Subject: Delivery robot with cart and box for our electronics plants

Hello,

We run several electronics plants, and people still push component carts from the store to the lines. We want an indoor robot that fetches a cart, brings it to the line and leaves it there. The cart and its lidded box are part of the job, and staff must also be able to push the cart by hand. We plan 60 sets a year for our own plants. Our technicians will look after them between shifts with ordinary hand tools.

The load is 100 kg, cart and box included. The box should hold at least 100 litres and take 330 mm reels. The robot should travel at 1.2 m/s, work eight hours on a charge at about 120 W average, and charge itself. Aisles are 1.2 m wide, and it must turn round in them with its cart. Floors are dry and level, but have joints with edges up to 5 mm, which it must cross laden. Carts are parked by hand, so expect them 10 mm and 1 degree off.

People work right beside it. It has to satisfy ISO 3691-4, and any gap that closes in use should stop at 25 mm or more, the finger gap of ISO 13854. Operators use a touch screen while standing, with its centre between 950 and 1,200 mm up. Robot, cart and empty box together should stay under 130 kg, so that two people can load them with a tail lift.

We aim to build a complete set for about €18,000. Our equipment works does machining, plastics, sheet metal, printing and assembly, and has regular suppliers for castings, mouldings, extrusions, gears, rubber, electronics and coatings.

Please send us a proposal.

Regards,
Head of Plant Logistics

# The design

**Turning round in 1.2 m**

The aisle decides the layout. A robot about 0.7 m long that tows a 0.5 m cart reaches some 0.85 m from its own axle, so it sweeps a 1.7 m circle. Towing is out, and the robot has to go under the cart and lift it. A steered front wheel can't turn the robot about its middle either. I put two driven wheels on one axle near the middle, with a castor at each corner. The cart's rear posts stand 356 mm out and 315 mm behind the axle. That is 475 mm away, and a swivelled cart castor adds 52 mm. The circle is 1,055 mm.

The base is 525 mm wide. The cart's castors can swing in to 304 mm from the middle, which leaves 41 mm beside each panel. A cart 10 mm and 1 degree off takes 14 mm of it, and the robot's own docking error up to 1.6 mm, so 25 mm remain. Posts 18 mm further in would make a smaller circle, but leave only 7.

**Grip without lifting the castors**

With four castors on the floor, rigidly mounted driven wheels would hang free in a dip. Each wheel therefore sits on an arm that swings 3.7 degrees each way. A spring of 2.24 N/mm, compressed from 213 to 126 mm, gives 195 N. Through the arm, 195 × 224/156 = 280 N reaches the tyre, and the drive's own weight brings it to about 335 N. I can't ask for much more: the two wheels already take 670 N of an empty robot that I estimate at about 825 N.

The wheels are 150 mm, so 1.2 m/s is 153 rpm. A 0.95 N m servo through 8:1 at 94 % gives 7.1 N m, and both wheels push with 2 × 7.1/0.075 = 190 N. That accelerates the laden 184 kg at up to 1.0 m/s². Two motors of 145 mm laid end to end, plus two 44 mm arms, fill 378 of the 380 mm between the tyres before any gearbox. So the motors stand upright on bought right-angle gearboxes.

A 5 mm edge is the hard case. The rear castors carry most of the load, and I estimate that they need 360 N to climb it from rest. Peak torque gives 570 N. The low arm pivot presses the tyres down when driving forward, so at a friction of 0.6 they pass about 510 N. In reverse it unloads them, and I count on only 2 mm.

Arms and clevises are milled 6061 aluminium, which suits 120 of each a year without casting tools. Shafts and pins are turned C45. Each wheel runs on two sealed 6204 bearings and slides off sideways once panel, sill and mudguard are away.

**Lifting from the middle**

The deck and load weigh about 1.1 kN. A scissor with its arms at 15 degrees would need 4.1 kN of horizontal push, right where the motors stand. Four corner screws need four nuts and a synchronising drive, which the €18,000 doesn't favour. I take one Tr20x4 screw in the middle and four 16 mm guide rods.

The gear motor's 2.2 N m becomes 6.6 N m through 22 and 66 teeth. At 30 % efficiency that lifts 2π × 6.6 × 0.3/0.004 = 3.1 kN, and I rate it at 2.5 kN. The thread is self-locking and holds the load without a brake. A nut rigid with the deck would tilt on the screw under an uneven load, so mine carries the deck through a ball face and can rock. If the load's centre lies 188 mm behind the screw, each rod sees 981 × 0.188/4 = 46 N m. Over 135 mm between bushes that is 340 N, against their rated 774 N.

The stroke is 60 mm. Carried, the cart's castors hang 15 mm clear. At the lower switch the pins pass 14 mm under a standing cart. The pins are 32 mm with 45 degree noses that gather 14.3 mm; a cart 10 mm and 1 degree off needs 12.7 mm. One enters a hole, the other a slot.

**Fingers round a moving deck**

A plain skirt fixed to the deck would close on the covers. Mine hangs loose by its rim: it sinks 17 mm, lands on rubber rests, and the deck goes on down inside it. The gap over the end covers never closes below 25.8 mm. Along the sides, aprons reach behind the panels throughout the stroke, so no gap opens there.

A scanner looks out at each end, with foam contact edges below and a stop button on head and tail. They act through a two-channel safety relay. The wheel brakes give 190 N, so a laden emergency stop from 1.2 m/s takes about 0.7 m once they bite, and the scanner fields must allow for this and the response time.

**Frame, covers and cart at 60 a year**

The frame is laser-cut and bent steel, welded: a 6.35 mm floor plate, two 3.04 mm bulkheads and a cross member for the lift. This needs no press tools, only a welding jig.

Injection moulds for covers this large can't be repaid by 60 sets a year. I form the big covers from ABS sheet, rout their openings and paint them. That asks for draft and rounded corners. The mast stands in the way of a closed front cover, so the cover's two halves are joined only below the mast's foot and slide off forward past it. The flat sides are 1.52 mm steel.

The screen stands on two 25.4 mm square aluminium bars; the mast's cover bears none of the head's weight. The head has undercuts, bosses and a speaker grille, so it is printed from nylon powder in two bonded pieces.

The cart is 25.4 × 1.2 mm stainless tube in bought pipe clamps, so only the sheets and castor sockets need welding. The box is 598 × 358 × 575 mm in 1.21 mm stainless.

**Power and cables**

Eight hours at 120 W is 960 Wh. A 25.6 V, 40 Ah lithium iron phosphate pack holds 1,024 Wh. It lies in the tail and balances mast and head. Two copper pads under the tail meet the dock's contacts, and a relay keeps them dead elsewhere.

Most small electrical units sit on one tray that is wired on the bench. Cables cross the bulkheads and the tray in grommets. The deck's three cables hang in free loops between two clamps, and the head's leads part at one connector in the mast.

**Building and servicing**

The welded chassis gets its castors, springs and wheel drives first, then the greased lift unit. Drivers, computer, scanners, battery and tray follow, then the mast and its harness. Rods, lift frame and deck come next, and the upper guide bushes are tightened only when the rods have lined them up. The head, wired on the bench, and the outer covers go on last.

For service, two screws free each side panel, and a hex key then reaches the end covers' screws. The battery lifts over its tray's 20 mm lip and slides out to the rear once the rear cover, the rear scanner and the battery's clamping bar are off.

**Check against the request**

- Load of 100 kg: met by the lift, which is rated at 2.5 kN for 1.1 kN. The grip of the cart's pipe clamps isn't shown; their supplier must confirm 360 N at each rear post.
- Box: met, about 120 litres; 330 mm reels pass the 355 mm width.
- Pushing by hand: met on level floor, at about 3 % of 981 N, or 30 N; the cart has four swivel castors and a handle 1,008 mm up. A 5 mm edge takes 490 × 0.66 = 325 N from rest, which is hard for one person. Pushed at the edge at a walk, the cart should roll over it, which must be tried. Larger castors would need posts set further out, and so a wider turning circle.
- Speed: met as the top speed, 1.2 m/s forward, but without margin, because the safety relay trips above it. Reverse is held to 0.15 m/s.
- Eight hours on a charge: missed in normal use. A full discharge lasts 8.5 h, but the robot goes to its dock at 25 % charge, after about 6.4 h. Eight hours need 50 Ah and docking at 10 %, as 25.6 × 50 × 0.9 = 1,152 Wh, which leaves a sixth for ageing. That adds about 2.5 kg, and the tail has no room for a larger case, so a supplier must confirm 50 Ah in 330 × 140 × 150 mm.
- Self-charging: provided; docking is to be tested.
- Turning in 1.2 m: met by the cart's size, 1,055 mm. That leaves about 72 mm each side, and whether the scanner fields can be set to fit is to be tested.
- 5 mm edges, laden: to be tested forward, where 510 N of grip stand against 360 N, or about 470 N with the load 188 mm behind the screw; the test must use that load. Missed in reverse, so the robot must cross joints forward and dock on level floor. Can you keep parking places and docks free of joints?
- Parking error: to be tested. The pins gather 14.3 mm against 12.7 mm, so only 1.6 mm is left for the robot's own docking error.
- Finger gap: met on paper over the end covers, with 25.8 mm, and beside the panels, with 41 − 14 − 1.6 = 25.4 mm; such thin margins must be measured on the first set. Missed between deck and cart and under the cart's castors, where the load has to land; slow lifting and the scanners are the only guard there. The scanners look out at the ends, so each side needs a safety sensor too, and the lift must stop while anyone is within reach. Where these sensors can sit is still open: the service controls fill the left side, and the cart's posts and low rails stand in their view. Missed too between the deck and the skirt's rim and between the skirt and its rests, which close under the skirt's own 23 N. Under a cart the rim has 25.7 mm above it, because the deck's pads stand on 15 mm blocks. Without these it would have 11 mm, and a thicker finger would jam it there and take the load. Can you accept these two?
- ISO 3691-4: missed as drawn, because the side sensors and a stop within reach behind a carried cart are lacking. The 744 mm wide cart also leaves only 228 mm each side in your aisles, or 192 mm with its castors swung out, where the standard wants 0.5 m, so they must be marked as hazard zones and their speed settled with you. The rest is to be tested.
- Screen: met, centre at about 1,060 mm.
- Mass: met on paper. The budget is 105 kg, 75 for the robot and 30 for cart and box, but adding up volumes and catalogue weights gives nearer 115 kg, or 118 with the larger pack. The missing sensors must be added to that sum, and the first set must be weighed.
- Hand tools: met for the covers, wheels and battery. Wheel bearings need a press, so changing a whole drive between shifts must be tried, and work on the lift too.
- €18,000: not costed; quotes for a complete set must settle it before release. The single screw, bought gearboxes, formed covers and clamped cart serve it.

The rear stop button sits only 225 mm up, because the tail has to pass under the cart. That is too low for an emergency, so a stop within reach behind a carried cart is missed. A third button must go at hand height. On the robot only mast and head stand so high, 630 mm ahead of the cart's handle and beyond a box whose top is 1,120 mm up. A trial has to show whether people reach that far before its place is fixed.

The model below doesn't have the side sensors, the third stop button or the 50 Ah pack. To do:

1. Before release: find places for the side sensors and the third stop button and add them, and fit the 50 Ah pack once a supplier has confirmed it.
2. Also before release: agree the skirt's two gaps, the joint-free places and the aisles with you, and get the clamps' grip confirmed and the complete set quoted.

design.py (build123d, millimetres) builds the pieces and their assembly, and ends with product, the parts list, where each made piece names the folder of its shop programs. Its other words: bodies: what moves as one, the first standing still; joins: how the copies of a body hold; joints: a tree, each at 0 in the pose drawn; lifts_off: kept on by its weight, or free to be pulled out; stops: copies that meet at the end of a range; couples: gears, screws, belts and cables; followers: pushed along until they touch; rolls: how it runs on the floor; springs: their two ends; cables: drawn only; order: each copy with the way it comes from, and how far; show: about six seconds of the product at work; comes_out: pulls right out; along: threaded on before the wire is fixed; carries: the load of its use; yearly: how many are made in a year; spec: the ratings, loads, sizes and flows of such a product; lead: screwed in along its way; drives: what moves each axis; tools: tool points with their payload; unit: two parts of one bought reducer or screw. Part 1 of 6:

FILE: design.py
"""Rack-carrying factory delivery robot, with its cart and box. The front is -y; the origin lies on the floor under the drive axle."""

import functools
import math

from build123d import *


# Stock thicknesses
THIN, PANEL, DECK_T, STRIP, BACK_T, SHEET, WEB, PLATE, THICK, SLAB = 1.21, 1.52, 1.9, 2.28, 2.66, 3.04, 4.76, 6.35, 9.53, 12.7
WALL = 3  # plastic covers
BEAD = 0.1  # room for the layer steps of a printed slope
CROWN = 0.3  # a formed wall is this much thicker at its crown
EDGE_BREAK = 0.3  # on cut edges that a hand meets
CLEAR = {3: 3.4, 4: 4.5, 5: 5.5, 6: 6.6, 8: 9, 10: 11, 12: 13}  # ISO 273 clearance holes
PITCH = {3: 0.5, 4: 0.7, 5: 0.8, 6: 1, 8: 1.25, 10: 1.5, 12: 1.75}
CLINCH = {4: 5.4, 6: 8.7}  # holes for self-clinching nuts
PILOT = {2.9: 2.3, 3.5: 2.8, 4.2: 3.3}  # holes for thread-forming screws

# Base covers
HALF_L, HALF_W, BOW_R, CORNER_R = 350, 262.5, 550, 80
SEAM_Y, SEAM_GAP, DRAFT = 161, 1, 3
HEM_Z, LEDGE_Z, LEDGE_SLOPE, LEDGE_R, PANEL_TOP = 36, 265, 8.5, 10, 331
SLOT_Z0, SLOT_Z1, SLOT_Y = 160, 188, -240
SKIRT_Z, SKIRT_LOW_X, SKIRT_TOP_X = 65, 221, 234
SONAR_X, SONAR_Z, EYE_PITCH, EYE_D, SCOOP_Y = 125, 137, 26, 16, -324
SCOOP_FLOOR, SCOOP_MOUTH = (98, 172, 123, 149), (30, 190, 108, 153)  # x from, x to, z from, z to
BUMPER_Z0, BUMPER_Z1, BUMPER_X, BUMPER_PROUD, BUMPER_TAPER = 42, 64, 218, 25, 40
REAR_BUMPER_Z1, REAR_BUMPER_PROUD = 82, 68  # it has yielded fully before a wall meets the rear scanner
BUMPER_NOTCH_X, BUMPER_NOTCH_Z, BUMPER_NOTCH_R = 223, REAR_BUMPER_Z1 + SEAM_GAP, 5.6  # in the rear shell
SCANNER_PORT, SCANNER_PORT_Z = (88, 100), 152  # in the rear shell
PANEL_SCREW_Y, PANEL_SCREW_Z = 142, 165
SHELL_BLOCK_X, SHELL_BLOCK_L, SHELL_BLOCK_H, COVER_PITCH, INSERT_D, INSERT_L = 245, 18, 120, 64, 6, 8
STRAP_Z, STRAP_TURN, STRAP_ANGLE = 68, 41, 30
SLOT_WALL_X, SLOT_WALL_L, TAB_L, TAB_PITCH = 146, 216, 20, 120
HOLDER_T, SONAR_SCREWS = 12, [(-28.5, 0), (28.5, 0)]
SIDE_SONAR_Y, SIDE_SONAR_Z, ROUND_SONAR_D = 183, 237, 18
REAR_SONAR_ANGLE, REAR_STOP_ANGLE, REAR_STOP_Z, STOP_HOLE = 12, 21, 225, 16.5  # so far round the bow, the stop button stays within the shell's length
NECK_Z, NECK_TOP, NECK_X, NECK_SHOULDER_X = 234, 336, 246, 257
NECK_NOTCH_X, NECK_NOTCH_Z = 200, 324  # the lowered deck and its frame stay 25 over the neck covers
NECK_SCREWS = [(x, 241) for x in (-235, -90, 90, 235)]
SERVICE_X, SERVICE_Z0, CONTROLS_Z, CONTROLS_PITCH, CONTROL_HOLE = -238, 169, 238, 50, 22.4  # the tray's flange behind the left panel
CHARGE_SOCKET_AT, ISOLATOR_AT, RELEASE_AT = ((k * CONTROLS_PITCH, CONTROLS_Z) for k in (-1, 0, 1))  # y and z
BLOCK_AT, BLOCK_PITCH, BLOCK_FUSES = (-36, 190), 80, (44, 10)  # the distribution block, whose fuses look out through the flange
SERVICE_WINDOW, RECESS_DEPTH, RECESS_WALL, RECESS_FLANGE = (140, 48), 22, 2, 8

# Chassis
FLOOR_Z, FLOOR_INSET = 100, 9
FLOOR_TOP = FLOOR_Z + PLATE
BULKHEAD_Y, BULKHEAD_TOP, BULKHEAD_X = 158, 260, HALF_W - PANEL
MEMBER_TOP, MEMBER_W, MEMBER_H = 232, 96, 40
GUSSET_X, MAST_PLATE_W, MAST_PLATE_Z0, MAST_PLATE_Z1 = 55, 128, 203, 264
CARRIER_ANGLE = 43
GROMMET_D, GROMMET_BORE, GROMMET_FLANGE = 30, 24, 35
FRONT_GROMMETS = [(-80, 134), (-80, 174), (-80, 214), (80, 134), (80, 174), (80, 214)]
REAR_GROMMETS = [(x, z) for x in (-184, 184) for z in (140, 180)]
FAN_AT, FAN_PITCH, FAN_H, FAN_BORE, FILTER_T = (0, 150), 50, 25, 57, 3  # in the front bulkhead: it blows filtered air into the nose
FAN_SLOTS = ((-24, 22), (-16, 44), (-8, 53), (0, 56), (8, 53), (16, 44), (24, 22))  # rise and length of each slot
AIR_OUTLETS = [(s * x, -195) for s in (-1, 1) for x in range(110, 216, 21)]  # under the drivers and the computer; 52 W warm 15 m3/h by 10 K
CASTOR_X, CASTOR_Y = 160, 247
WELL_Y, SILL_X, SILL_W, SILL_L, SILL_PITCH = 77, 244, 18, 194, 170
MUDGUARD_X, MUDGUARD_Y, MUDGUARD_H, MUDGUARD_CROWN, MUDGUARD_WALL = 183, 83, PLATE + 53, 38, 2  # it clears the tyre by 3 at the bump stop
MUDGUARD_SCREWS = (-50, 50)  # along the sill
LEAD_GROMMET_D, LEAD_GROMMET_BORE, LEAD_GROMMET_FLANGE, BUMPER_LEAD, LEAD_HOLE = 16, 12, 21, (76, -312), 8

# Wheel drives; stations are distances from the middle of the robot along the axle
WHEEL_D, WHEEL_W, TRACK, RIM_D, HUB_L = 150, 40, 420, 130, 30
AXLE_Z, WHEEL_X = WHEEL_D / 2, (TRACK - WHEEL_W) / 2
HUB_HOLES, HUB_HOLE_D, HUB_HOLE_PCD = 6, 24, 76
WHEEL_WASHER_D, WHEEL_WASHER_T = 31, 5  # it bridges the hub's bore to 39 kN; the screw's 15 kN hold 25 N m by friction on the shaft's collar
ARM_X, ARM_W, ARM_HUB_D, ARM_BEAM, ARM_TAIL, ARM_TAIL_L, ARM_FILLET = 136, 44, 82, 32, 8, 88, 10
ARM_MID = ARM_X + ARM_W / 2
PIVOT_Y, PIVOT_Z, PIVOT_D, PIVOT_BUSH_D, ARM_KNEE, ARM_SWING, BUMP_Y = -156, 56, 12, 18, -96, 3.7, -86
BEARING_D, BEARING_W, BEARING_GAP, ARM_LIP = 47, 14, 8, 6  # 6204
BEARING_X = ARM_X + ARM_LIP
COLLAR_X = BEARING_X + 2 * BEARING_W + BEARING_GAP
SHAFT_D, STUB_D, STUB_X, STUB_L, SEAL_D, SEAL_OD, CAP_T = 20, 14, 109, 30, 25, 40, 7
BEARING_SEAT_D = SHAFT_D + 0.01  # ground to k6
SHAFT_END, SHAFT_THREAD_L, CAP_SINK = WHEEL_X + HUB_L - 0.5, 22, (9.5, 4)
PIN_CLIP, SHAFT_CLIP = (11.5, 1.1), (19, 1.3)  # DIN 471 grooves: diameter, width
HUB_KEYWAY = {4: 1.8, 5: 2.3, 6: 2.8}  # DIN 6885: depth in the hub for each width
STUB_KEY, WHEEL_KEY = (5, 20, 3, 123), (6, 25, 3.5, 205)  # DIN 6885: width, length, depth in the shaft, station
MOTOR_FRAME, MOTOR_PCD, MOTOR_SPIGOT, GEARBOX_SPIGOT = 60, 70, 50, 40  # servo frame 60
MOTOR_X, MOTOR_Z, MOTOR_L, BRAKE_L, ENCODER_L, DRIVE_RATIO = 86, 140, 85, 35, 25, 8
CLEVIS_W, CLEVIS_L, CLEVIS_H, CLEVIS_WEB, CLEVIS_GAP, CLEVIS_HOLES = 74, 40, 56, 17, 50.4, (62, 28)
# Long, soft springs of 2.24 N/mm, guided in their towers: each wheel presses with 335 N, and still with 288 N at the droop stop.
# That is all the empty robot bears: it leaves 155 N on its castors. The arms turn 0.36 of the thrust into wheel load or lift,
# so the tyres pass the brakes' 190 N from a friction of 0.32, and from 0.38 in a 10 mm dip
SPRING_Y, SPRING_WIRE, SPRING_OD, SPRING_COILS, SPRING_FREE, SPRING_FITTED = 68, 3.2, 33, 18, 213, 126
SPRING_Z, TAIL_HOLE = AXLE_Z + ARM_TAIL / 2, 16
TOWER_D, TOWER_WALL, TOWER_H, SPRING_ROD_L, DROOP_Z, BUFFER_T = 41.275, 2.4, 130, 224, 56.5, 6

# Lift
LIFT_DOWN, LIFT_UP, OVERTRAVEL = 50, 10, 3  # the limit switches trip so far before the stops; at the lower one the pins pass 14 under a standing cart, the rim 28
GUIDE_X, GUIDE_Y, ROD_D, ROD_L, BUSH_D, BUSH_L, BUSH_FLANGE, BUSH_PCD = 221, 120, 16, 318, 28, 37, 6, 38  # sizes of LMF16UU
STOP_D, STOP_H, ROD_WASHER_T, ROD_THREAD_L = 37, 12, 2, 20
ROD_FOOT = FLOOR_Z - BUSH_FLANGE - LIFT_UP
ROD_GROOVE, BUSH_WINDOW = (14, 6.2), 33  # the groove places the collar by its set screw; the upper bush floats 1 each way in its window
ROD_FLANGE_D, ROD_FLANGE_T, ROD_HUB_D, ROD_HUB_L, ROD_FIT, KEY_HOLE = 50, 9, 28, 38, 0.04, 7.5
MODULE, PINION_TEETH, GEAR_TEETH, GEAR_W, PINION_W, BACKLASH = 1.5, 22, 66, 15, 17, 0.1
PINION_Y, PINION_BORE, PINION_HUB_D, PINION_HUB_H = MODULE * (PINION_TEETH + GEAR_TEETH) / 2, 12, 26, 9
HOUSING_W, HOUSING_Y0, HOUSING_Y1, HOUSING_H = 76, -62, 110, 30
HOUSING_SCREWS = [(x, y) for x in (-29, 29) for y in (HOUSING_Y0 + 9, HOUSING_Y1 - 9)]
RADIAL_BORE, RADIAL_D, RADIAL_W, RADIAL_FLOAT = 12, 28, 8, 0.5  # two 6001; their outer rings float, so the thrust bearing alone takes the load
RADIAL_SEAT, RELIEF_D, RELIEF_H, NECK_D = 2 * (RADIAL_W + RADIAL_FLOAT), 24, 19, 18
THRUST_SEAT_D, THRUST_SINK, THRUST_H = 29, 5, 9  # 51102
LIFT_MOTOR_D, LIFT_POCKET_D, LIFT_POCKET_H, LIFT_SPIGOT, LIFT_PCD = 56, 58, 22, 32, 45
THRUST_Z = MEMBER_TOP + HOUSING_H - THRUST_SINK
GEAR_Z = THRUST_Z + THRUST_H
SCREW_D, SCREW_LEAD, SCREW_THREAD_L, RUN_OUT, JOURNAL_D = 20, 4, 80, 7, 15  # Tr20x4
SCREW_DEPTH, SCREW_ROOT = 2.25, 1.4  # of the groove in screw and nut
THREAD_CHAMFER = 2.5  # at both ends of screw and nut, to below the root, so that no turn runs out in a feather edge
GEAR_KEY = (5, 12, 3, 7)
NUT_Z, NUT_L, NUT_FLANGE_D, NUT_FLANGE_T, NUT_BODY_D, NUT_PCD = 371, 32, 56, 8, 28, 42
NUT_FLOAT = 1  # sideways under its tube, so that the guides put no side load on the screw
NUT_BALL_R, NUT_BALL_Z, NUT_BALL_H = 18, -11, 3  # the nut's ball face: its radius, and its centre and top from the flange
NUT_GAP = 1  # over the flange, so that the nut stays square to the screw when the laden deck leans
NUT_SEAT_BORE, NUT_SEAT_D, NUT_SEAT_H, NUT_SEAT_CONE = 23, 29, 6, 90
NUT_TUBE_BORE, NUT_RECESS_D = SCREW_D + 4, 32  # the seat slides in the tube's recess
TUBE_THREAD_L = 13
DOME_D, DOME_H, DOME_HOLE, DOME_WALL = 42, 12, 29, 2  # over the tip of the lift screw
GUARD_H, GUARD_SKIRT, GUARD_WALL, GUARD_SCREWS, GUARD_THREAD_L = 33, 28, 2.5, [(-31, 86), (31, 86)], 14

# Deck
DECK_W, DECK_L, DECK_R, DECK_Z0, DECK_TOP = 510, 600, 50, 336, 415
FRAME_Z = DECK_TOP - SHEET - SLAB
FRAME_SEAT = ROD_FOOT + ROD_L - FRAME_Z
# The black skirt hangs by its rim on the deck's top. It sinks 17 and lands on four rests, and the top sinks on inside it.
# So the gaps over the end covers never close under 25 (ISO 13854), and what gets into them bears only the skirt's weight, 23 N
SKIRT_DROP, RIM_W, DECK_INSET = 17, 14, 3
GLIDE_T, GLIDE_H, GLIDE_L, GLIDE_IN = 1, 8, 80, 95  # one on each side of each corner
RIM_Z, REST_Z, REST_L = DECK_TOP + GLIDE_T, DECK_Z0 - SKIRT_DROP, 8
APRON_Y, APRON_H = 153, 30  # at the top of the lift the skirt still reaches 15 down behind the side panel, 2.9 from it
TRIM_T, TRIM_H, TRIM_Y, SIDE_TRIM_L = 2.5, 9, 165, 80
LIGHT_X, LIGHT_DROP, LIGHT_H = 98, 12, 30
GLAND_X, GLAND_Y, GLAND_D = 86, -262, 12  # each light's lead hangs from its inner end to a gland in the ledge
PAD_T, PAD_BLOCK_T = 30, 15  # pad and block together; under a cart the skirt's rim has 25 above it, so a finger lifts it and doesn't jam it
PADS = [(x, y) for x in (-150, 150) for y in (-74, 220)]
PINS, PIN_D, PIN_H, PIN_STEM, TOMMY_D, TOMMY_Z = [(0, -70), (0, 220)], 32, 48, 14, 5, 6
PIN_CONE = 14  # it gathers 14.3; a cart that stands 10 mm and 1 degree off needs 12.7
DECK_SCREWS = [(x, y) for x in (-120, 120) for y in (-GUIDE_Y, GUIDE_Y)]
CART_SENSORS, CART_SENSOR_L, SENSOR_GAP = [(-75, 0), (75, 0)], 62, 1.5  # its thread runs right through the lift frame; a 4 mm sensor is sure of stainless steel to 2.2
DOCK_Y, DOCK_W, DOCK_H, DOCK_CAMERA_Z = -215, 164, 69, 54
DOCK_FEET, DOCK_LEAD = [(-60, DOCK_Y + 18), (60, DOCK_Y + 18)], (0, DOCK_Y + 19)

# Mast: height and half width at each turn of its outline
MAST_ROWS = [(192, 99), (290, 98), (396, 93), (476, 82), (540, 74), (600, 72), (690, 77), (770, 87), (832, 95)]
(MAST_Z0, MAST_FOOT_X), MAST_Z1 = MAST_ROWS[0], MAST_ROWS[-1][0]
MAST_FRONT, MAST_LEAN, MAST_BACK, MAST_R, MAST_BACK_Z = -351, 2.3, -313, 10, 273
WINDOW_Z, WINDOW_L, WINDOW_W, WINDOW_SCREWS, PANE_T = 542, 154, 24, (30, 188), 2
BADGE_Z, BADGE_W, BADGE_H, BADGE_SCREWS = 251, 62, 24, (52, 14)
SPINE_X, SPINE, SPINE_THREAD_L, SPINE_TOP = 38, 25.4, 10, 980
SPINE_BOLTS, MAST_BACK_SCREWS, HEAD_BACK_SCREWS = (216, 251), (340, 760), (860, 960)  # heights
MAST_BLOCK_Z, CRADLE_SCREWS = 800, (WINDOW_Z - 94, WINDOW_Z + 94)  # heights
COUPLER, COUPLER_TONGUE, COUPLER_Z, COUPLER_SCREWS = (124, 36, 13), (58, 24, 6), 730, [(-53, 0), (53, 0)]  # each half of the head's connector

# Head: corners of its side outline, y and z
HEAD_W, HEAD_R, HEAD_Z0, HEAD_TOP = 194, 5, 833, 1180
CHIN_ROOT, CHIN_TIP, BELLY, BROW = (-377, HEAD_Z0), (-403, 852), (-394, 928), (-380, 982)
FACE_FOOT, FACE_TOP, NAPE, KNEE = (-372, 985), (-344, HEAD_TOP), (-292, HEAD_TOP), (MAST_BACK, 1000)
SCREEN_UP, SCREEN_W, SCREEN_H, GLASS_W, GLASS_H = 78, 171, 128, 186, 148
SCREEN_BODY, VESA = (174, 134, 20), 75  # VESA 75
GRILLE_PITCH, GRILLE_HOLE, GRILLE_D, SPEAKER_SEAT = 5, 3.4, 48, 7
BUTTON_Y, BUTTON_ZS, STOP_Z = -360, (962, 916), 960
READER_Y, READER_Z, READER_SCREWS = -348, 838, (852, 878)
AERIAL_X, AERIAL_Y = 77, -312
HEAD_SEAM, HEAD_LAP = 990, 12  # the head is taller than the sintering chamber, so it is bonded from two pieces
HEAD_BOSS_X, NAPE_BOSS_X, CHIN_SCREW_X = 89, 40, 83

# Electrics
SCANNER_Y, SCANNER_HOLES = -298, (56, 56)
SCANNER_FEET = [(-48, -26), (48, -26), (0, 48)]
REAR_SCANNER_Y, REAR_SCANNER_FEET = 354, [(-76, 30), (76, 30)]  # its mirror stands outside the shell, and sees past the cart's rear posts
BATTERY, BATTERY_Y, TIE_X = (330, 140, 150), 236, 178
FUSE_AT, FUSE_PITCH = (-213, 235), 92  # on the floor plate, right under the battery's plug
DRIVER_XS, COMPUTER_X, WALL_UNIT_Z, WALL_UNIT_HOLES, WALL_UNIT_H = (-204, -164, -124), 163, 171, 112, 44
DRIVER_POSTS, CONTACTOR_POSTS, CONTACTOR_H, LUG_T = [(0, 12), (0, -6)], [(-10, 0), (10, 0)], 47, 1  # M5 terminals
TRAY_Z, TRAY_POSTS = BULKHEAD_TOP + 8, [(x, y) for x in (-177, 177) for y in (-140, 140)]
TRAY_TOP = TRAY_Z + SHEET
TRAY_GROMMETS = [(-26, -92), (26, -92), (-160, 98), (-122, 98), (122, 98), (160, 98), (-156, -28)]
TRAY_UNITS = {"Contactor": ([(-195, -55), (-195, 0)], 54), "Converter": ([(-184, 51)], 76),
              "Charge relay": ([(-76, 90)], 44), "Inertial unit": ([(0, -130)], 52), "Safety relay": ([(110, -112)], 112)}  # places, screw pitch
POWER_BOARD, POWER_BOARD_AT = (110, 76), (-107, -108)
CONTROL_BOARD, CONTROL_BOARD_AT = (96, 150), (192, 0)
POWER_PLUGS = {"plus": (-40, 14), "minus": (-36, 14), "fan": (-38, -14), **{name: (40, 18 - 12 * k) for k, name in enumerate(("controller", "safety relay", "computer", "screen"))}}
CONTROL_PLUGS = {name: (x, 54 - 12 * k) for x, names in (
    (-28, ("cart 1", "cart 2", "limit 1", "limit 2", "safety relay", "go button", "computer", "CAN", "inertial unit", "supply")),
    (28, ("sonar 6", "sonar 5", "sonar 4", "sonar 3", "sonar 2", "sonar 1", "signal tower", "light 1", "light 2", "charge relay"))) for k, name in enumerate(names)}
LOOP_X, LOOP_Y, LOOP_RISE = 69, 86, 5  # the deck's cables hang in loops between two clamps, clear of the neck cover with the deck down
BOARD_T, BOARD_EDGE, BOARD_Z = 1.6, 5, TRAY_TOP + 8
CHARGE_Y, CHARGE_Z, CHARGE_W, CHARGE_L, CHARGE_T, CHARGE_EAR = 288, 33, 96, 88, 10, 10  # under the tail: the robot backs over the dock's sprung contacts
CHARGE_FEET = [(x, CHARGE_Y + y) for x in (-57, 57) for y in (-30, 30)]
CHARGE_PAD, CHARGE_PAD_X, CHARGE_SINK, PAD_SCREWS, PAD_TERMINAL, LUG_L = (36, 60), 23, 4, [(9, -21), (9, 21)], (9, 0), 12

# Cart and box
TUBE_D, TUBE_WALL, CLAMP_D, CLAMP_L, CLAMP_REACH = 25.4, 1.2, 32, 44, 42
POST_X, POST_Y0, POST_Y1 = 356, -150, 315  # a swivelled castor stays 25 off the side panel, even with the cart 10 mm and 1 degree off
CART_Y, CART_CLEAR = (POST_Y0 + POST_Y1) / 2, 15
CART_CASTOR_D, CART_CASTOR_H, CART_CASTOR_TRAIL = 60, 84, 22
CART_CASTOR_TURNS = (-95, 0, -62, 80)  # the way each wheel trails
LEG_Z = CART_CLEAR + CART_CASTOR_H + 3
LOW_RAIL_Z, LIFT_RAIL_Z, SHELF_RAIL_Z, TOP_RAIL_Z, HANDLE_Z = 155, DECK_TOP + PAD_T + DECK_T + TUBE_D / 2, 532, 655, 1023
KNUCKLE_R, HANDLE_R, SOCKET_L = 22, 45, 30
LIFT_BEARERS, SHELF_BEARERS = (-150, 150), (-250, 0, 250)
SHELF_Z, SHELF_W, SHELF_L = SHELF_RAIL_Z + TUBE_D / 2, 612, 365
SHELF_LIP = 10  # it keeps the box from sliding at a hard stop
BOX_W, BOX_L, BOX_H, BOX_Y = 598, 358, 575, 90
BOX_LAP, RIVET_HOLE, RIVET_IN, RIVET_ZS = 22, 4.2, 12, (145, 455)
BOX_LEDGE, LID_PLAY = 15, 3  # the lid lies on a flange of each end wall
TUBES = {"Front post": TOP_RAIL_Z - KNUCKLE_R - LEG_Z, "Rear post": HANDLE_Z - HANDLE_R - LEG_Z, "Side rail": POST_Y1 - POST_Y0 - CLAMP_D,
         "Top rail": POST_Y1 - POST_Y0 - CLAMP_D / 2 - KNUCKLE_R, "Cross rail": 2 * POST_X - CLAMP_D, "Handle": 2 * (POST_X - HANDLE_R)}

CUT, KEEP = Mode.SUBTRACT, Mode.INTERSECT
UP, DOWN, LEFT, RIGHT, FRONT, REAR = (0, 0, 1), (0, 0, -1), (-1, 0, 0), (1, 0, 0), (0, -1, 0), (0, 1, 0)
SIDES = (-1, 1)


# ---------------------------------------------------------------- Catalogue parts

SWIVEL_D = 75  # wheel diameter
SWIVEL_W = 25  # tread width
SWIVEL_H = 100  # total height, floor to plate top
SWIVEL_PL = 77  # plate length
SWIVEL_PW = 67  # plate width
SWIVEL_PT = 2.5  # plate thickness
SWIVEL_HX = 61.5  # bolt holes apart, along the plate's length
SWIVEL_HY = 51.5  # bolt holes apart, along its width
SWIVEL_HOLE = 8.2  # bolt hole
SWIVEL_OFF = 24  # axle behind the swivel axis
SWIVEL_HUB = 32  # hub length, between the fork's legs
SWIVEL_AXLE = 8  # axle bolt
SWIVEL_T = 2.5  # fork sheet thickness
SWIVEL_RACE = 50  # diameter of the swivel bearing
SWIVEL_RH = 9  # height of the swivel bearing


def make_swivel_plate():
    with BuildPart() as plate:
        with Locations((0, 0, -SWIVEL_PT / 2)):
            Box(SWIVEL_PL, SWIVEL_PW, SWIVEL_PT)
        fillet(plate.edges().filter_by(Axis.Z), 2.5 * SWIVEL_PT)
        with GridLocations(SWIVEL_HX, SWIVEL_HY, 2, 2):
            Hole(SWIVEL_HOLE / 2)
        with Locations((0, 0, -SWIVEL_PT)):  # upper ball race
            Cone(0.36 * SWIVEL_RACE, 0.46 * SWIVEL_RACE, 0.45 * SWIVEL_RH, rotation=(180, 0, 0), align=(Align.CENTER, Align.CENTER, Align.MIN))
        floor = SWIVEL_PT + SWIVEL_RH + SWIVEL_T
        with Locations((0, 0, -floor / 2 - 0.2)):  # king pin, riveted under the fork
            Cylinder(SWIVEL_AXLE / 2 + 1, floor + 0.4 - SWIVEL_PT)
        with Locations((0, 0, -floor - 0.2)):
            Cone(0.8 * SWIVEL_AXLE + 1, 0.6 * SWIVEL_AXLE, 0.3 * SWIVEL_AXLE, rotation=(180, 0, 0), align=(Align.CENTER, Align.CENTER, Align.MIN))
        Cylinder(0.8 * SWIVEL_AXLE, SWIVEL_PT, mode=Mode.SUBTRACT)  # the pin's head lies sunk in the plate
    return plate.part


def make_swivel_fork():
    top, axle = -SWIVEL_PT - SWIVEL_RH, SWIVEL_D / 2 - SWIVEL_H
    with BuildPart() as fork:
        with BuildSketch(Plane.YZ):  # bent sheet: a crown and two legs
            with Locations((0, top - SWIVEL_H)):
                RectangleRounded(SWIVEL_HUB + 2 * SWIVEL_T, 2 * SWIVEL_H, 2.5 * SWIVEL_T)
                RectangleRounded(SWIVEL_HUB, 2 * SWIVEL_H - 2 * SWIVEL_T, 1.5 * SWIVEL_T, mode=Mode.SUBTRACT)
        extrude(amount=2 * SWIVEL_D, both=True)
        with BuildSketch(Plane.XZ):  # outline from the side
            with Locations((-SWIVEL_OFF, axle)):
                Circle(1.3 * SWIVEL_AXLE)
            with Locations((0, top - SWIVEL_RH / 2)):
                Rectangle(SWIVEL_RACE, SWIVEL_RH)
            make_hull()
        extrude(amount=SWIVEL_D, both=True, mode=Mode.INTERSECT)
        with Locations((0, 0, top)):  # lower ball race
            Cone(SWIVEL_RACE / 2, 0.46 * SWIVEL_RACE, 0.5 * SWIVEL_RH, align=(Align.CENTER, Align.CENTER, Align.MIN))
        with Locations((0, 0, top)):
            Cylinder(SWIVEL_AXLE / 2 + 1.1, 3 * SWIVEL_RH, mode=Mode.SUBTRACT)
        with Locations(Location((-SWIVEL_OFF, 0, axle), (90, 0, 0))):
            Cylinder(SWIVEL_AXLE / 2, SWIVEL_HUB + 2 * SWIVEL_T + 1.3 * SWIVEL_AXLE)
        for side in (-1, 1):  # bolt head and nut
            with BuildSketch(Plane((-SWIVEL_OFF, side * (SWIVEL_HUB / 2 + SWIVEL_T), axle), (1, 0, 0), (0, side, 0))):
                RegularPolygon(0.8 * SWIVEL_AXLE, 6, major_radius=False)
            extrude(amount=0.65 * SWIVEL_AXLE)
    return fork.part


def make_swivel_wheel():
    with BuildPart() as wheel:
        with Locations(Location((-SWIVEL_OFF, 0, SWIVEL_D / 2 - SWIVEL_H), (90, 0, 0))):
            Cylinder(SWIVEL_D / 2, SWIVEL_W)
        fillet(wheel.edges().filter_by(GeomType.CIRCLE), 0.16 * SWIVEL_W)
        for side in (-1, 1):
            with Locations(Location((-SWIVEL_OFF, side * SWIVEL_W / 2, SWIVEL_D / 2 - SWIVEL_H), (90, 0, 0))):
                Cylinder(0.38 * SWIVEL_D, 0.06 * SWIVEL_W, mode=Mode.SUBTRACT)  # the rim lies in from the tread
                Cylinder(0.33 * SWIVEL_D, 0.6 * SWIVEL_W, mode=Mode.SUBTRACT)
        with Locations(Location((-SWIVEL_OFF, 0, SWIVEL_D / 2 - SWIVEL_H), (90, 0, 0))):
            Cylinder(0.9 * SWIVEL_AXLE + 2, SWIVEL_HUB - 0.4)
            Cylinder(SWIVEL_AXLE / 2 + 0.1, 2 * SWIVEL_HUB, mode=Mode.SUBTRACT)
    return wheel.part


RIVET_D = 4  # body diameter
RIVET_GRIP = 2 * THIN  # stack that it is set in
RIVET_HEAD = 8.4  # head diameter
RIVET_RIM = 0.59  # thickness of the head's rim, over the sheet
RIVET_CROWN = 1.7  # height of the head over the sheet
RIVET_BULB = 5.8  # diameter of the set blind end
RIVET_MANDREL = 2.45  # mandrel diameter


def make_rivet():
    bore, back = RIVET_MANDREL / 2, -RIVET_GRIP
    with BuildPart() as body:
        with BuildSketch(Plane.XZ):
            with BuildLine():
                Polyline((RIVET_HEAD / 2, RIVET_RIM), (RIVET_HEAD / 2, 0), (RIVET_D / 2, 0), (RIVET_D / 2, back))
                Spline((RIVET_D / 2, back), (RIVET_BULB / 2, back - 0.4 * RIVET_D), (0.54 * RIVET_D, back - RIVET_D), tangents=((1, 0), (-0.2, -1)))  # swollen by the mandrel
                Polyline((0.54 * RIVET_D, back - RIVET_D), (bore, back - RIVET_D), (bore, RIVET_CROWN))
                ThreePointArc((bore, RIVET_CROWN), (0.32 * RIVET_HEAD, RIVET_RIM + 0.72 * (RIVET_CROWN - RIVET_RIM)), (RIVET_HEAD / 2, RIVET_RIM))
            make_face()
        revolve(axis=Axis.Z)
        boss(RIVET_MANDREL, back - RIVET_D, 0.3 * RIVET_CROWN)  # the mandrel, broken off inside the head
    return body.part


AXIAL_BORE = 15  # bore of the shaft washer
AXIAL_OD = 28  # outside diameter of the housing washer
AXIAL_H = 9  # height
AXIAL_HB = 16  # bore of the housing washer, clear of the shaft
AXIAL_R = 0.3  # smallest corner radius of the washers
AXIAL_BALL = 4.762  # ball diameter
AXIAL_N = 12  # balls


def axial_helper(bore, outside):
    with BuildPart() as washer:
        Cylinder(outside / 2, (AXIAL_H - 0.55 * AXIAL_BALL) / 2, align=(Align.CENTER, Align.CENTER, Align.MIN))
        Cylinder(bore / 2, AXIAL_H, mode=Mode.SUBTRACT)
        fillet(washer.edges().filter_by(GeomType.CIRCLE).group_by(Axis.Z)[0], AXIAL_R)
        with Locations((0, 0, AXIAL_H / 2 + 0.02 * AXIAL_BALL - 0.02)):
            Torus((AXIAL_BORE + AXIAL_OD) / 4, 0.52 * AXIAL_BALL, mode=Mode.SUBTRACT)  # the groove that the balls run in
    return washer.part


def make_axial_housing_washer():
    return axial_helper(AXIAL_HB, AXIAL_OD)


def make_axial_balls():
    with BuildPart() as balls:
        Cylinder((AXIAL_BORE + AXIAL_OD) / 4 + 0.58 * AXIAL_BALL, 0.35 * AXIAL_BALL)  # the cage
        Cylinder((AXIAL_BORE + AXIAL_OD) / 4 - 0.58 * AXIAL_BALL, AXIAL_H, mode=Mode.SUBTRACT)
        with PolarLocations((AXIAL_BORE + AXIAL_OD) / 4, AXIAL_N):
            Sphere(AXIAL_BALL / 2)
    return Pos(0, 0, AXIAL_H / 2) * balls.part


def make_axial_shaft_washer():
    return Location((0, 0, AXIAL_H), (180, 0, 0)) * axial_helper(AXIAL_BORE, AXIAL_OD - 0.2)


STUB_DRIVE_B = 5  # width
STUB_DRIVE_H = 5  # height
STUB_DRIVE_L = 20  # length over the round ends
STUB_DRIVE_CHAMFER = 0.3  # chamfer of the long edges


def make_stub_drive_key():
    with BuildPart() as key:
        with BuildSketch():
            SlotOverall(STUB_DRIVE_L, STUB_DRIVE_B)
        extrude(amount=STUB_DRIVE_H)
        chamfer(key.faces().sort_by(Axis.Z)[0].edges() + key.faces().sort_by(Axis.Z)[-1].edges(), STUB_DRIVE_CHAMFER)
    return key.part


WHEEL_DRIVE_B = 6  # width
WHEEL_DRIVE_H = 6  # height
WHEEL_DRIVE_L = 25  # length over the round ends
WHEEL_DRIVE_CHAMFER = 0.3  # chamfer of the long edges


def make_wheel_drive_key():
    with BuildPart() as key:
        with BuildSketch():
            SlotOverall(WHEEL_DRIVE_L, WHEEL_DRIVE_B)
        extrude(amount=WHEEL_DRIVE_H)
        chamfer(key.faces().sort_by(Axis.Z)[0].edges() + key.faces().sort_by(Axis.Z)[-1].edges(), WHEEL_DRIVE_CHAMFER)
    return key.part


GEAR_DRIVE_B = 5  # width
GEAR_DRIVE_H = 5  # height
GEAR_DRIVE_L = 12  # length over the round ends
GEAR_DRIVE_CHAMFER = 0.3  # chamfer of the long edges


def make_gear_drive_key():
    with BuildPart() as key:
        with BuildSketch():
            SlotOverall(GEAR_DRIVE_L, GEAR_DRIVE_B)
        extrude(amount=GEAR_DRIVE_H)
        chamfer(key.faces().sort_by(Axis.Z)[0].edges() + key.faces().sort_by(Axis.Z)[-1].edges(), GEAR_DRIVE_CHAMFER)
    return key.part


PIVOT_CIRCLIP_T = 1  # ring thickness
PIVOT_CIRCLIP_LUG = 3.3  # height of the lugs, across the ring
PIVOT_CIRCLIP_B = 1.8  # ring's width opposite the gap
PIVOT_CIRCLIP_HOLE = 1.7  # plier holes
PIVOT_CIRCLIP_WIDE = 3.4  # width of a lug, along the ring
PIVOT_CIRCLIP_GROOVE = 11.5  # groove diameter
PIVOT_CIRCLIP_GAP = 3.3  # gap between the lugs, fitted


def make_pivot_circlip_ring():
    inner = PIVOT_CIRCLIP_GROOVE / 2  # it sits on the groove's floor
    across = PIVOT_CIRCLIP_GAP / 2 + PIVOT_CIRCLIP_WIDE / 2  # from the middle to a plier hole
    with BuildPart() as ring:
        with BuildSketch() as flat:
            with Locations((0, 0.2 * PIVOT_CIRCLIP_B)):
                Circle(inner + 0.8 * PIVOT_CIRCLIP_B)  # off centre: the ring thins towards its lugs
            with Locations((-across, -0.6 * inner), (across, -0.6 * inner)):
                Rectangle(PIVOT_CIRCLIP_WIDE, inner + PIVOT_CIRCLIP_LUG, align=(Align.CENTER, Align.MAX))
            Circle(inner + PIVOT_CIRCLIP_LUG, mode=Mode.INTERSECT)
            Circle(inner, mode=Mode.SUBTRACT)
            Rectangle(PIVOT_CIRCLIP_GAP, inner + 2 * PIVOT_CIRCLIP_LUG, align=(Align.CENTER, Align.MAX), mode=Mode.SUBTRACT)
            fillet(flat.vertices(), 0.15 * PIVOT_CIRCLIP_B)
            down = math.sqrt((inner + PIVOT_CIRCLIP_LUG - PIVOT_CIRCLIP_HOLE) ** 2 - across**2)
            with Locations((-across, -down), (across, -down)):
                Circle(PIVOT_CIRCLIP_HOLE / 2, mode=Mode.SUBTRACT)  # for the pliers
        extrude(amount=PIVOT_CIRCLIP_T)
    return ring.part


SHAFT_CIRCLIP_T = 1.2  # ring thickness
SHAFT_CIRCLIP_LUG = 4  # height of the lugs, across the ring
SHAFT_CIRCLIP_B = 2.6  # ring's width opposite the gap
SHAFT_CIRCLIP_HOLE = 2  # plier holes
SHAFT_CIRCLIP_WIDE = 4  # width of a lug, along the ring
SHAFT_CIRCLIP_GROOVE = 19  # groove diameter
SHAFT_CIRCLIP_GAP = 3.6  # gap between the lugs, fitted


def make_shaft_circlip_ring():
    inner = SHAFT_CIRCLIP_GROOVE / 2  # it sits on the groove's floor
    across = SHAFT_CIRCLIP_GAP / 2 + SHAFT_CIRCLIP_WIDE / 2  # from the middle to a plier hole
    with BuildPart() as ring:
        with BuildSketch() as flat:
            with Locations((0, 0.2 * SHAFT_CIRCLIP_B)):
                Circle(inner + 0.8 * SHAFT_CIRCLIP_B)  # off centre: the ring thins towards its lugs
            with Locations((-across, -0.6 * inner), (across, -0.6 * inner)):
                Rectangle(SHAFT_CIRCLIP_WIDE, inner + SHAFT_CIRCLIP_LUG, align=(Align.CENTER, Align.MAX))
            Circle(inner + SHAFT_CIRCLIP_LUG, mode=Mode.INTERSECT)
            Circle(inner, mode=Mode.SUBTRACT)
            Rectangle(SHAFT_CIRCLIP_GAP, inner + 2 * SHAFT_CIRCLIP_LUG, align=(Align.CENTER, Align.MAX), mode=Mode.SUBTRACT)
            fillet(flat.vertices(), 0.15 * SHAFT_CIRCLIP_B)
            down = math.sqrt((inner + SHAFT_CIRCLIP_LUG - SHAFT_CIRCLIP_HOLE) ** 2 - across**2)
            with Locations((-across, -down), (across, -down)):
                Circle(SHAFT_CIRCLIP_HOLE / 2, mode=Mode.SUBTRACT)  # for the pliers
        extrude(amount=SHAFT_CIRCLIP_T)
    return ring.part


TRAY_POST_M = 4  # both threads, major diameter
TRAY_POST_PITCH = 0.7  # thread pitch
TRAY_POST_L = 8  # length of the hexagon, the height that it gives
TRAY_POST_STUD = 8  # stud length
TRAY_POST_AF = 7  # width across flats
TRAY_POST_DEPTH = 6.5  # female thread depth


def make_tray_post_standoff():
    up, down = (Align.CENTER, Align.CENTER, Align.MIN), (Align.CENTER, Align.CENTER, Align.MAX)
    with BuildPart() as standoff:
        Cylinder(0.59 * TRAY_POST_AF, TRAY_POST_L, align=up)
        chamfer(standoff.edges().filter_by(GeomType.CIRCLE), 0.08 * TRAY_POST_AF)  # turned ends, which cut the hexagon's corners
        with BuildSketch():
            RegularPolygon(TRAY_POST_AF / 2, 6, major_radius=False, rotation=30)
        extrude(amount=TRAY_POST_L, mode=Mode.INTERSECT)
        with Locations((0, 0, TRAY_POST_L)):
            Cylinder(TRAY_POST_M / 2, TRAY_POST_DEPTH, align=down, mode=Mode.SUBTRACT)  # female thread, at its major diameter
        Cylinder(TRAY_POST_M / 2 - 0.65 * TRAY_POST_PITCH, 1.5 * TRAY_POST_PITCH, align=down)  # undercut
        with Locations((0, 0, -1.5 * TRAY_POST_PITCH)):
            Cylinder(TRAY_POST_M / 2, TRAY_POST_STUD - 1.5 * TRAY_POST_PITCH, align=down)  # stud
        chamfer(standoff.edges().group_by(Axis.Z)[0], 0.6 * TRAY_POST_PITCH)
    return standoff.part


BOARD_POST_M = 3  # both threads, major diameter
BOARD_POST_PITCH = 0.5  # thread pitch
BOARD_POST_L = 8  # length of the hexagon, the height that it gives
BOARD_POST_STUD = 6  # stud length
BOARD_POST_AF = 5.5  # width across flats
BOARD_POST_DEPTH = 6  # female thread depth


def make_board_post_standoff():
    up, down = (Align.CENTER, Align.CENTER, Align.MIN), (Align.CENTER, Align.CENTER, Align.MAX)
    with BuildPart() as standoff:
        Cylinder(0.59 * BOARD_POST_AF, BOARD_POST_L, align=up)
        chamfer(standoff.edges().filter_by(GeomType.CIRCLE), 0.08 * BOARD_POST_AF)  # turned ends, which cut the hexagon's corners
        with BuildSketch():
            RegularPolygon(BOARD_POST_AF / 2, 6, major_radius=False, rotation=30)
        extrude(amount=BOARD_POST_L, mode=Mode.INTERSECT)
        with Locations((0, 0, BOARD_POST_L)):
            Cylinder(BOARD_POST_M / 2, BOARD_POST_DEPTH, align=down, mode=Mode.SUBTRACT)  # female thread, at its major diameter
        Cylinder(BOARD_POST_M / 2 - 0.65 * BOARD_POST_PITCH, 1.5 * BOARD_POST_PITCH, align=down)  # undercut
        with Locations((0, 0, -1.5 * BOARD_POST_PITCH)):
            Cylinder(BOARD_POST_M / 2, BOARD_POST_STUD - 1.5 * BOARD_POST_PITCH, align=down)  # stud
        chamfer(standoff.edges().group_by(Axis.Z)[0], 0.6 * BOARD_POST_PITCH)
    return standoff.part


ESTOP_D = 16  # threaded body in the hole
ESTOP_COLLAR = 20  # collar diameter
ESTOP_COLLAR_H = 5  # collar height
ESTOP_HEAD = 30  # mushroom head diameter
ESTOP_HEAD_H = 14  # head height
ESTOP_RISE = 27  # head's top above the panel, without a key
ESTOP_TRAVEL = 4  # travel to the latch
ESTOP_KEY_D = 0  # lock barrel in the head, 0 for twist release
ESTOP_PANEL = 2  # panel thickness that it is drawn for
ESTOP_MAX_PANEL = 3.5  # thickest panel
ESTOP_NUT = 20  # fixing ring diameter
ESTOP_NUT_H = 4  # fixing ring height
ESTOP_DEEP = 28  # depth behind the panel's front, without solder tabs
ESTOP_BLOCK_W = 8.8  # width of one contact block
ESTOP_BLOCK_L = 17.8  # length of the contact blocks
ESTOP_BLOCKS = 2  # contact blocks side by side
ESTOP_SCREW = 0  # head of a terminal screw, turned from behind (0: solder tabs)
ESTOP_TERM_W = 2.8  # solder tab's width (0: screw terminals)
ESTOP_TERM_T = 0.5  # solder tab's thickness
ESTOP_TERM_L = 6  # solder tab's length


def make_estop_body():
    with BuildPart() as body:
        Cylinder(ESTOP_COLLAR / 2, ESTOP_COLLAR_H, align=(Align.CENTER, Align.CENTER, Align.MIN))
        fillet(body.edges().group_by(Axis.Z)[-1], 1.2)
        Cylinder(ESTOP_D / 2, ESTOP_MAX_PANEL + ESTOP_NUT_H + 2, rotation=(180, 0, 0), align=(Align.CENTER, Align.CENTER, Align.MIN))
        with Locations((0, 0, ESTOP_COLLAR_H)):
            Cylinder(0.41 * ESTOP_D + 0.15, 2 * ESTOP_TRAVEL + 2, mode=Mode.SUBTRACT)  # the head's stem slides here
    return body.part


def make_estop_head():
    with BuildPart() as head:
        with Locations((0, 0, ESTOP_RISE - ESTOP_HEAD_H / 2)):
            Cylinder(ESTOP_HEAD / 2, ESTOP_HEAD_H)
        fillet(head.edges().group_by(Axis.Z)[-1], 0.5 * ESTOP_HEAD_H)
        fillet(head.edges().group_by(Axis.Z)[0], 1.5)
        with Locations((0, 0, ESTOP_COLLAR_H - 0.8)):
            Cylinder(0.41 * ESTOP_D, ESTOP_RISE - ESTOP_COLLAR_H - 2, align=(Align.CENTER, Align.CENTER, Align.MIN))
        if ESTOP_KEY_D:
            with Locations((0, 0, ESTOP_RISE - 1)):
                Cylinder(ESTOP_KEY_D / 2, 5, align=(Align.CENTER, Align.CENTER, Align.MIN))
            with Locations((0, 0, ESTOP_RISE + 4)):
                Box(2, 0.55 * ESTOP_KEY_D, 6, mode=Mode.SUBTRACT)  # keyway
        else:
            with BuildSketch(Plane.XY.offset(ESTOP_RISE)):  # arrows that show the way to turn
                for a in (0, 120, 240):
                    SlotArc(CenterArc((0, 0), 0.19 * ESTOP_HEAD, a, 60), 0.035 * ESTOP_HEAD)
                    with Locations(Location((0.19 * ESTOP_HEAD * math.cos(math.radians(a)), 0.19 * ESTOP_HEAD * math.sin(math.radians(a)), 0), (0, 0, a + 30))):
                        RegularPolygon(0.07 * ESTOP_HEAD, 3)
            extrude(amount=-0.7, mode=Mode.SUBTRACT)
    return head.part


def make_estop_nut():
    with BuildPart() as nut:
        with Locations((0, 0, -ESTOP_PANEL - ESTOP_NUT_H / 2)):
            Cylinder(ESTOP_NUT / 2, ESTOP_NUT_H)
            with PolarLocations(ESTOP_NUT / 2, 12):
                Cylinder(0.05 * ESTOP_NUT, ESTOP_NUT_H, mode=Mode.SUBTRACT)
            Cylinder(ESTOP_D / 2, ESTOP_NUT_H, mode=Mode.SUBTRACT)
    return nut.part


def make_estop_contacts():
    top = -ESTOP_MAX_PANEL - ESTOP_NUT_H - 2
    with BuildPart() as contacts:
        with Locations((0, 0, top - 3)):
            Box(ESTOP_COLLAR, ESTOP_COLLAR, 6)  # coupling on the body's end
        fillet(contacts.edges().filter_by(Axis.Z), 2)
        with Locations((0, 0, (top - 6 - ESTOP_DEEP) / 2)):
            with GridLocations(ESTOP_BLOCK_W, 0, ESTOP_BLOCKS, 1):
                Box(ESTOP_BLOCK_W - 0.3, ESTOP_BLOCK_L, ESTOP_DEEP + top - 6)
        if ESTOP_SCREW:
            with GridLocations(ESTOP_BLOCK_W, ESTOP_BLOCK_L, ESTOP_BLOCKS, 2):
                with Locations((0, 0, 8 - ESTOP_DEEP)):
                    Box(4.5, 12, 4.5, mode=Mode.SUBTRACT)  # the wire goes in at the block's end
            with GridLocations(ESTOP_BLOCK_W, ESTOP_BLOCK_L - 10, ESTOP_BLOCKS, 2):
                with Locations((0, 0, -ESTOP_DEEP)):
                    Cylinder(ESTOP_SCREW / 2 + 0.5, 6, mode=Mode.SUBTRACT)
                with Locations((0, 0, 2.2 - ESTOP_DEEP)):
                    Cylinder(ESTOP_SCREW / 2, 2.4)  # terminal screw, sunk
                with Locations((0, 0, 1 - ESTOP_DEEP)):
                    Box(ESTOP_SCREW, 1, 1.6, mode=Mode.SUBTRACT)
        else:
            with Locations((0, 0, -ESTOP_DEEP - ESTOP_TERM_L / 2)):
                with GridLocations(ESTOP_BLOCK_W, ESTOP_BLOCK_L - 1.6 * ESTOP_TERM_W, ESTOP_BLOCKS, 2):
                    Box(ESTOP_TERM_W, ESTOP_TERM_T, ESTOP_TERM_L)
    return contacts.part


PUSH_BARREL = 22  # barrel thread, major diameter
PUSH_HEAD = 25  # head diameter
PUSH_HEAD_H = 2.2  # head height
PUSH_BUTTON = 17  # button diameter
PUSH_RAISE = 0.3  # how far the button stands above the head
PUSH_TRAVEL = 3  # button travel
PUSH_THREAD_L = 16  # threaded length behind the panel's front
PUSH_DEPTH = 30  # depth behind the panel's front, without the tabs
PUSH_TABS = [[-5.5, 0], [0, 0], [5.5, 0]]  # tabs' places, x and y
PUSH_TAB_L = 7  # tab length
PUSH_NUT = 25  # nut across flats
PUSH_PANEL = 2  # panel thickness for which the nut is drawn
PUSH_RING = []  # diameter of the light ring, on lit sizes


def make_push_body():
    with BuildPart() as body:
        with Locations((0, 0, PUSH_HEAD_H / 2)):
            Cylinder(PUSH_HEAD / 2, PUSH_HEAD_H)
        chamfer(body.edges().sort_by(Axis.Z)[-1], 0.8)
        with Locations((0, 0, -PUSH_THREAD_L / 2)):
            Cylinder(PUSH_BARREL / 2, PUSH_THREAD_L)
        with Locations((0, 0, -PUSH_DEPTH / 2)):
            Cylinder(PUSH_BARREL / 2 - 1, PUSH_DEPTH)  # plastic switch block
        with Locations(*[(x, y, -PUSH_DEPTH - PUSH_TAB_L / 2) for x, y in PUSH_TABS]):
            Box(0.5, 2.2 if PUSH_BARREL < 14 else 2.8, PUSH_TAB_L)
        with Locations(*[Location((x, y, -PUSH_DEPTH - PUSH_TAB_L + 2), (0, 90, 0)) for x, y in PUSH_TABS]):
            Cylinder(0.6, 1, mode=Mode.SUBTRACT)
        for ring in PUSH_RING:  # light ring round the button
            with Locations((0, 0, PUSH_HEAD_H)):
                Cylinder(ring / 2, 0.5, mode=Mode.SUBTRACT)
        with Locations((0, 0, PUSH_HEAD_H - 2.6 - PUSH_TRAVEL)):
            Cylinder(PUSH_BUTTON / 2 + 0.1, 9, align=(Align.CENTER, Align.CENTER, Align.MIN), mode=Mode.SUBTRACT)
    return body.part


def make_push_button():
    with BuildPart() as button:
        with Locations((0, 0, PUSH_HEAD_H - 2.5)):
            Cylinder(PUSH_BUTTON / 2, 2.5 + PUSH_RAISE, align=(Align.CENTER, Align.CENTER, Align.MIN))
        fillet(button.edges().sort_by(Axis.Z)[-1], 0.25)
    return button.part


def make_push_nut():
    with BuildPart() as nut:
        with BuildSketch(Plane.XY.offset(-PUSH_PANEL)):
            RegularPolygon(PUSH_NUT / 2, 6, major_radius=False)
            Circle(PUSH_BARREL / 2 + 0.04, mode=Mode.SUBTRACT)
        extrude(amount=-3)
    return nut.part


SPEAKER_W = 52  # frame's width, both ways
SPEAKER_DEEP = 32  # depth behind the flange
SPEAKER_CUT = 48  # cut-out
SPEAKER_PITCH = 42  # between the screw holes, both ways
SPEAKER_HOLE = 3.4  # screw hole
SPEAKER_TRAY = 18  # basket depth
SPEAKER_MAG = 40  # magnet diameter
SPEAKER_MAG_T = 8  # magnet thickness
SPEAKER_MAG_ID = 20  # magnet's hole
SPEAKER_PLATE = 3  # thickness of each steel plate at the magnet

def make_speaker_frame():
    a, b = SPEAKER_CUT / 2 - 1.5, min(SPEAKER_MAG / 2 + 3, SPEAKER_CUT / 2 - 2)
    with BuildPart() as frame:
        with BuildSketch(Plane.XZ):  # 0.8 mm sheet, pressed to a bowl
            with BuildLine():
                Polyline((0, -SPEAKER_TRAY), (b, -SPEAKER_TRAY), (a + 0.9, 0), (a + 0.9, 0.8), (a, 0.8), (b - 0.9, -SPEAKER_TRAY + 0.8), (0, -SPEAKER_TRAY + 0.8), close=True)
            make_face()
        revolve(axis=Axis.Z)
        with PolarLocations((a + b) / 2, 4):
            with Locations((0, 0, -SPEAKER_TRAY * 0.48)):
                Box(12, SPEAKER_CUT * 0.42, SPEAKER_TRAY * 0.5, mode=Mode.SUBTRACT)  # windows behind the cone
        with BuildSketch():
            with BuildSketch(mode=Mode.PRIVATE) as rounds:
                Circle(SPEAKER_W / 2)
                with GridLocations(SPEAKER_PITCH, SPEAKER_PITCH, 2, 2):
                    Circle(SPEAKER_HOLE)
            make_hull(rounds.sketch.edges())
            Circle(a, mode=Mode.SUBTRACT)
            with GridLocations(SPEAKER_PITCH, SPEAKER_PITCH, 2, 2):
                Circle(SPEAKER_HOLE / 2, mode=Mode.SUBTRACT)
        extrude(amount=0.8)
        with Locations((0, 0, -SPEAKER_TRAY), (0, 0, -SPEAKER_TRAY - SPEAKER_PLATE - SPEAKER_MAG_T)):
            Cylinder(SPEAKER_MAG / 2 - 1, SPEAKER_PLATE, align=(Align.CENTER, Align.CENTER, Align.MAX))
        with Locations((0, 0, -SPEAKER_TRAY)):
            Cylinder(SPEAKER_MAG_ID / 2 - 2, SPEAKER_DEEP - SPEAKER_TRAY, align=(Align.CENTER, Align.CENTER, Align.MAX))  # the pole
    return frame.part


def make_speaker_magnet():
    with BuildPart() as magnet:
        with Locations((0, 0, -SPEAKER_TRAY - SPEAKER_PLATE)):
            Cylinder(SPEAKER_MAG / 2, SPEAKER_MAG_T, align=(Align.CENTER, Align.CENTER, Align.MAX))
            Cylinder(SPEAKER_MAG_ID / 2, SPEAKER_MAG_T, align=(Align.CENTER, Align.CENTER, Align.MAX), mode=Mode.SUBTRACT)
        chamfer(magnet.edges().filter_by(GeomType.CIRCLE), 0.5)
    return magnet.part


def make_speaker_cone():
    a, c, low, roll = SPEAKER_CUT / 2 - 1.5, SPEAKER_MAG_ID / 2 - 1.4, -SPEAKER_TRAY + 2.5, 0.08 * SPEAKER_W
    with BuildPart() as cone:
        with BuildSketch(Plane.XZ):  # edge, half-round roll, cone and dust cap: one curve drawn twice, 0.4 mm apart
            with BuildLine():
                for z in (0.8, 1.2):
                    Line((a + 1.5, z), (a - 0.5, z))
                    ThreePointArc((a - 0.5, z), (a - 0.5 - roll / 2, z + 0.35 * roll), (a - 0.5 - roll, z))
                    Line((a - 0.5 - roll, z), (c, low + z))
                    ThreePointArc((c, low + z), (c / 2, low + z + 0.26 * c), (0, low + z + 0.35 * c))
                Line((a + 1.5, 0.8), (a + 1.5, 1.2))
                Line((0, low + 0.35 * c + 0.8), (0, low + 0.35 * c + 1.2))
            make_face()
        revolve(axis=Axis.Z)
        with BuildSketch(Plane.XY.offset(0.8)):  # the card ring that holds the edge down
            Circle(SPEAKER_W / 2 - 0.5)
            Circle(a + 0.5, mode=Mode.SUBTRACT)
            with GridLocations(SPEAKER_PITCH, SPEAKER_PITCH, 2, 2):
                Circle(SPEAKER_HOLE, mode=Mode.SUBTRACT)
        extrude(amount=1.2)
    return cone.part


def make_speaker_terminals():
    inner = SPEAKER_MAG / 2 - 0.9
    long = min(SPEAKER_CUT / 2 - 0.8, SPEAKER_MAG / 2 + 8) - inner  # so that the tags pass the cut-out
    with BuildPart() as terminals:
        with Locations((0, -inner, -SPEAKER_TRAY)):
            Box(10, 2.8, 1, align=(Align.CENTER, Align.MAX, Align.MAX))  # fibre board under the bowl's floor
        with Locations((-3, -inner, -SPEAKER_TRAY - 1), (3, -inner, -SPEAKER_TRAY - 1)):
            Box(2.4, long, 0.5, align=(Align.CENTER, Align.MAX, Align.MAX))
    return terminals.part


SHOULDER_SCREW_D = 6  # shoulder diameter, h8
SHOULDER_SCREW_L = 10  # shoulder length, +0.25 / 0
SHOULDER_SCREW_M = 5  # thread, major diameter
SHOULDER_SCREW_PITCH = 0.8  # thread pitch
SHOULDER_SCREW_B = 9.5  # thread length below the shoulder, neck included
SHOULDER_SCREW_NECK = 3.86  # neck diameter between thread and shoulder
SHOULDER_SCREW_NECKW = 2.4  # neck length, without thread
SHOULDER_SCREW_RELIEF = 2  # grinding relief under the head, where the shoulder doesn't guide
SHOULDER_SCREW_HEAD = 10  # head diameter
SHOULDER_SCREW_K = 4.5  # head height
SHOULDER_SCREW_HEX = 3  # hexagon socket, across flats
SHOULDER_SCREW_SOCKET = 2.4  # socket depth


def make_shoulder_screw_screw():
    down = (Align.CENTER, Align.CENTER, Align.MAX)
    with BuildPart() as screw:
        with Locations((0, 0, SHOULDER_SCREW_L + SHOULDER_SCREW_K)):
            Cylinder(SHOULDER_SCREW_HEAD / 2, SHOULDER_SCREW_K, align=down)
        chamfer(screw.edges().group_by(Axis.Z)[-1], 0.04 * SHOULDER_SCREW_HEAD)
        with BuildSketch(Plane.XY.offset(SHOULDER_SCREW_L + SHOULDER_SCREW_K)):
            RegularPolygon(SHOULDER_SCREW_HEX / 2, 6, major_radius=False)
        extrude(amount=-SHOULDER_SCREW_SOCKET, mode=Mode.SUBTRACT)
        with Locations((0, 0, SHOULDER_SCREW_L)):
            Cylinder(0.47 * SHOULDER_SCREW_D, SHOULDER_SCREW_RELIEF, align=down)
        with Locations((0, 0, SHOULDER_SCREW_L - SHOULDER_SCREW_RELIEF)):
            Cylinder(SHOULDER_SCREW_D / 2, SHOULDER_SCREW_L - SHOULDER_SCREW_RELIEF, align=down)  # the ground shoulder
        chamfer(screw.edges().group_by(Axis.Z)[0], 0.03 * SHOULDER_SCREW_D)
        Cylinder(SHOULDER_SCREW_NECK / 2, SHOULDER_SCREW_NECKW, align=down)
        with Locations((0, 0, -SHOULDER_SCREW_NECKW)):
            Cylinder(SHOULDER_SCREW_M / 2, SHOULDER_SCREW_B - SHOULDER_SCREW_NECKW, align=down)  # the thread, at its major diameter
        chamfer(screw.edges().group_by(Axis.Z)[0], 0.6 * SHOULDER_SCREW_PITCH)
    return screw.part


# ---------------------------------------------------------------- Features

def sin(angle):
    return math.sin(math.radians(angle))


def cos(angle):
    return math.cos(math.radians(angle))


def tan(angle):
    return math.tan(math.radians(angle))


def corners(w, h, at=(0, 0)):
    return [(at[0] + i * w / 2, at[1] + j * h / 2) for i in SIDES for j in SIDES]


def circle_of(pcd, count=4, start=45, at=(0, 0)):
    return [(at[0] + pcd / 2 * cos(start + 360 * k / count), at[1] + pcd / 2 * sin(start + 360 * k / count)) for k in range(count)]


def block(x0, x1, y0, y1, z0, z1, mode=Mode.ADD, on=Plane.XY):
    """A box between two corners, in the piece being built."""
    with Locations(on * Pos((x0 + x1) / 2, (y0 + y1) / 2, (z0 + z1) / 2)):
        Box(abs(x1 - x0), abs(y1 - y0), abs(z1 - z0), mode=mode)


def boss(d, z0, z1, at=((0, 0),), on=Plane.XY, mode=Mode.ADD):
    """Cylinders square to a plane, in the piece being built."""
    with Locations(*[on * Pos(x, y, (z0 + z1) / 2) for x, y in at]):
        Cylinder(d / 2, abs(z1 - z0), mode=mode)


def bore(d, z0, z1, at=((0, 0),), on=Plane.XY):
    boss(d, z0, z1, at, on, CUT)


def blind_thread(d, length, at, face):
    """Tapped holes down from a face, each with the end of its core hole."""
    bore(d, -length, 0, at, face)
    bore(d - PITCH[d], -length - 3, 0, at, face)


def pad(w, h, r, z0, z1, at=((0, 0),), on=Plane.XY, mode=Mode.ADD):
    """Prisms with rounded corners, in the piece being built."""
    with BuildSketch(on.offset(z0)) as outline:
        with Locations(*at):
            RectangleRounded(w, h, r)
    extrude(outline.sketch, amount=z1 - z0, dir=on.z_dir, mode=mode)


def slot(length, width, z0, z1, at=((0, 0),), on=Plane.XY, turn=0, mode=CUT):
    with BuildSketch(on.offset(z0)) as outline:
        with Locations(*at):
            SlotOverall(length, width, rotation=turn)
    extrude(outline.sketch, amount=z1 - z0, dir=on.z_dir, mode=mode)


def countersink(d, z, at, depth):
    """Clearance holes for ISO 10642 heads, from the face at z downward."""
    with Locations(*[(x, y, z) for x, y in at]):
        CounterSinkHole(CLEAR[d] / 2, 1.12 * d, depth, 90)
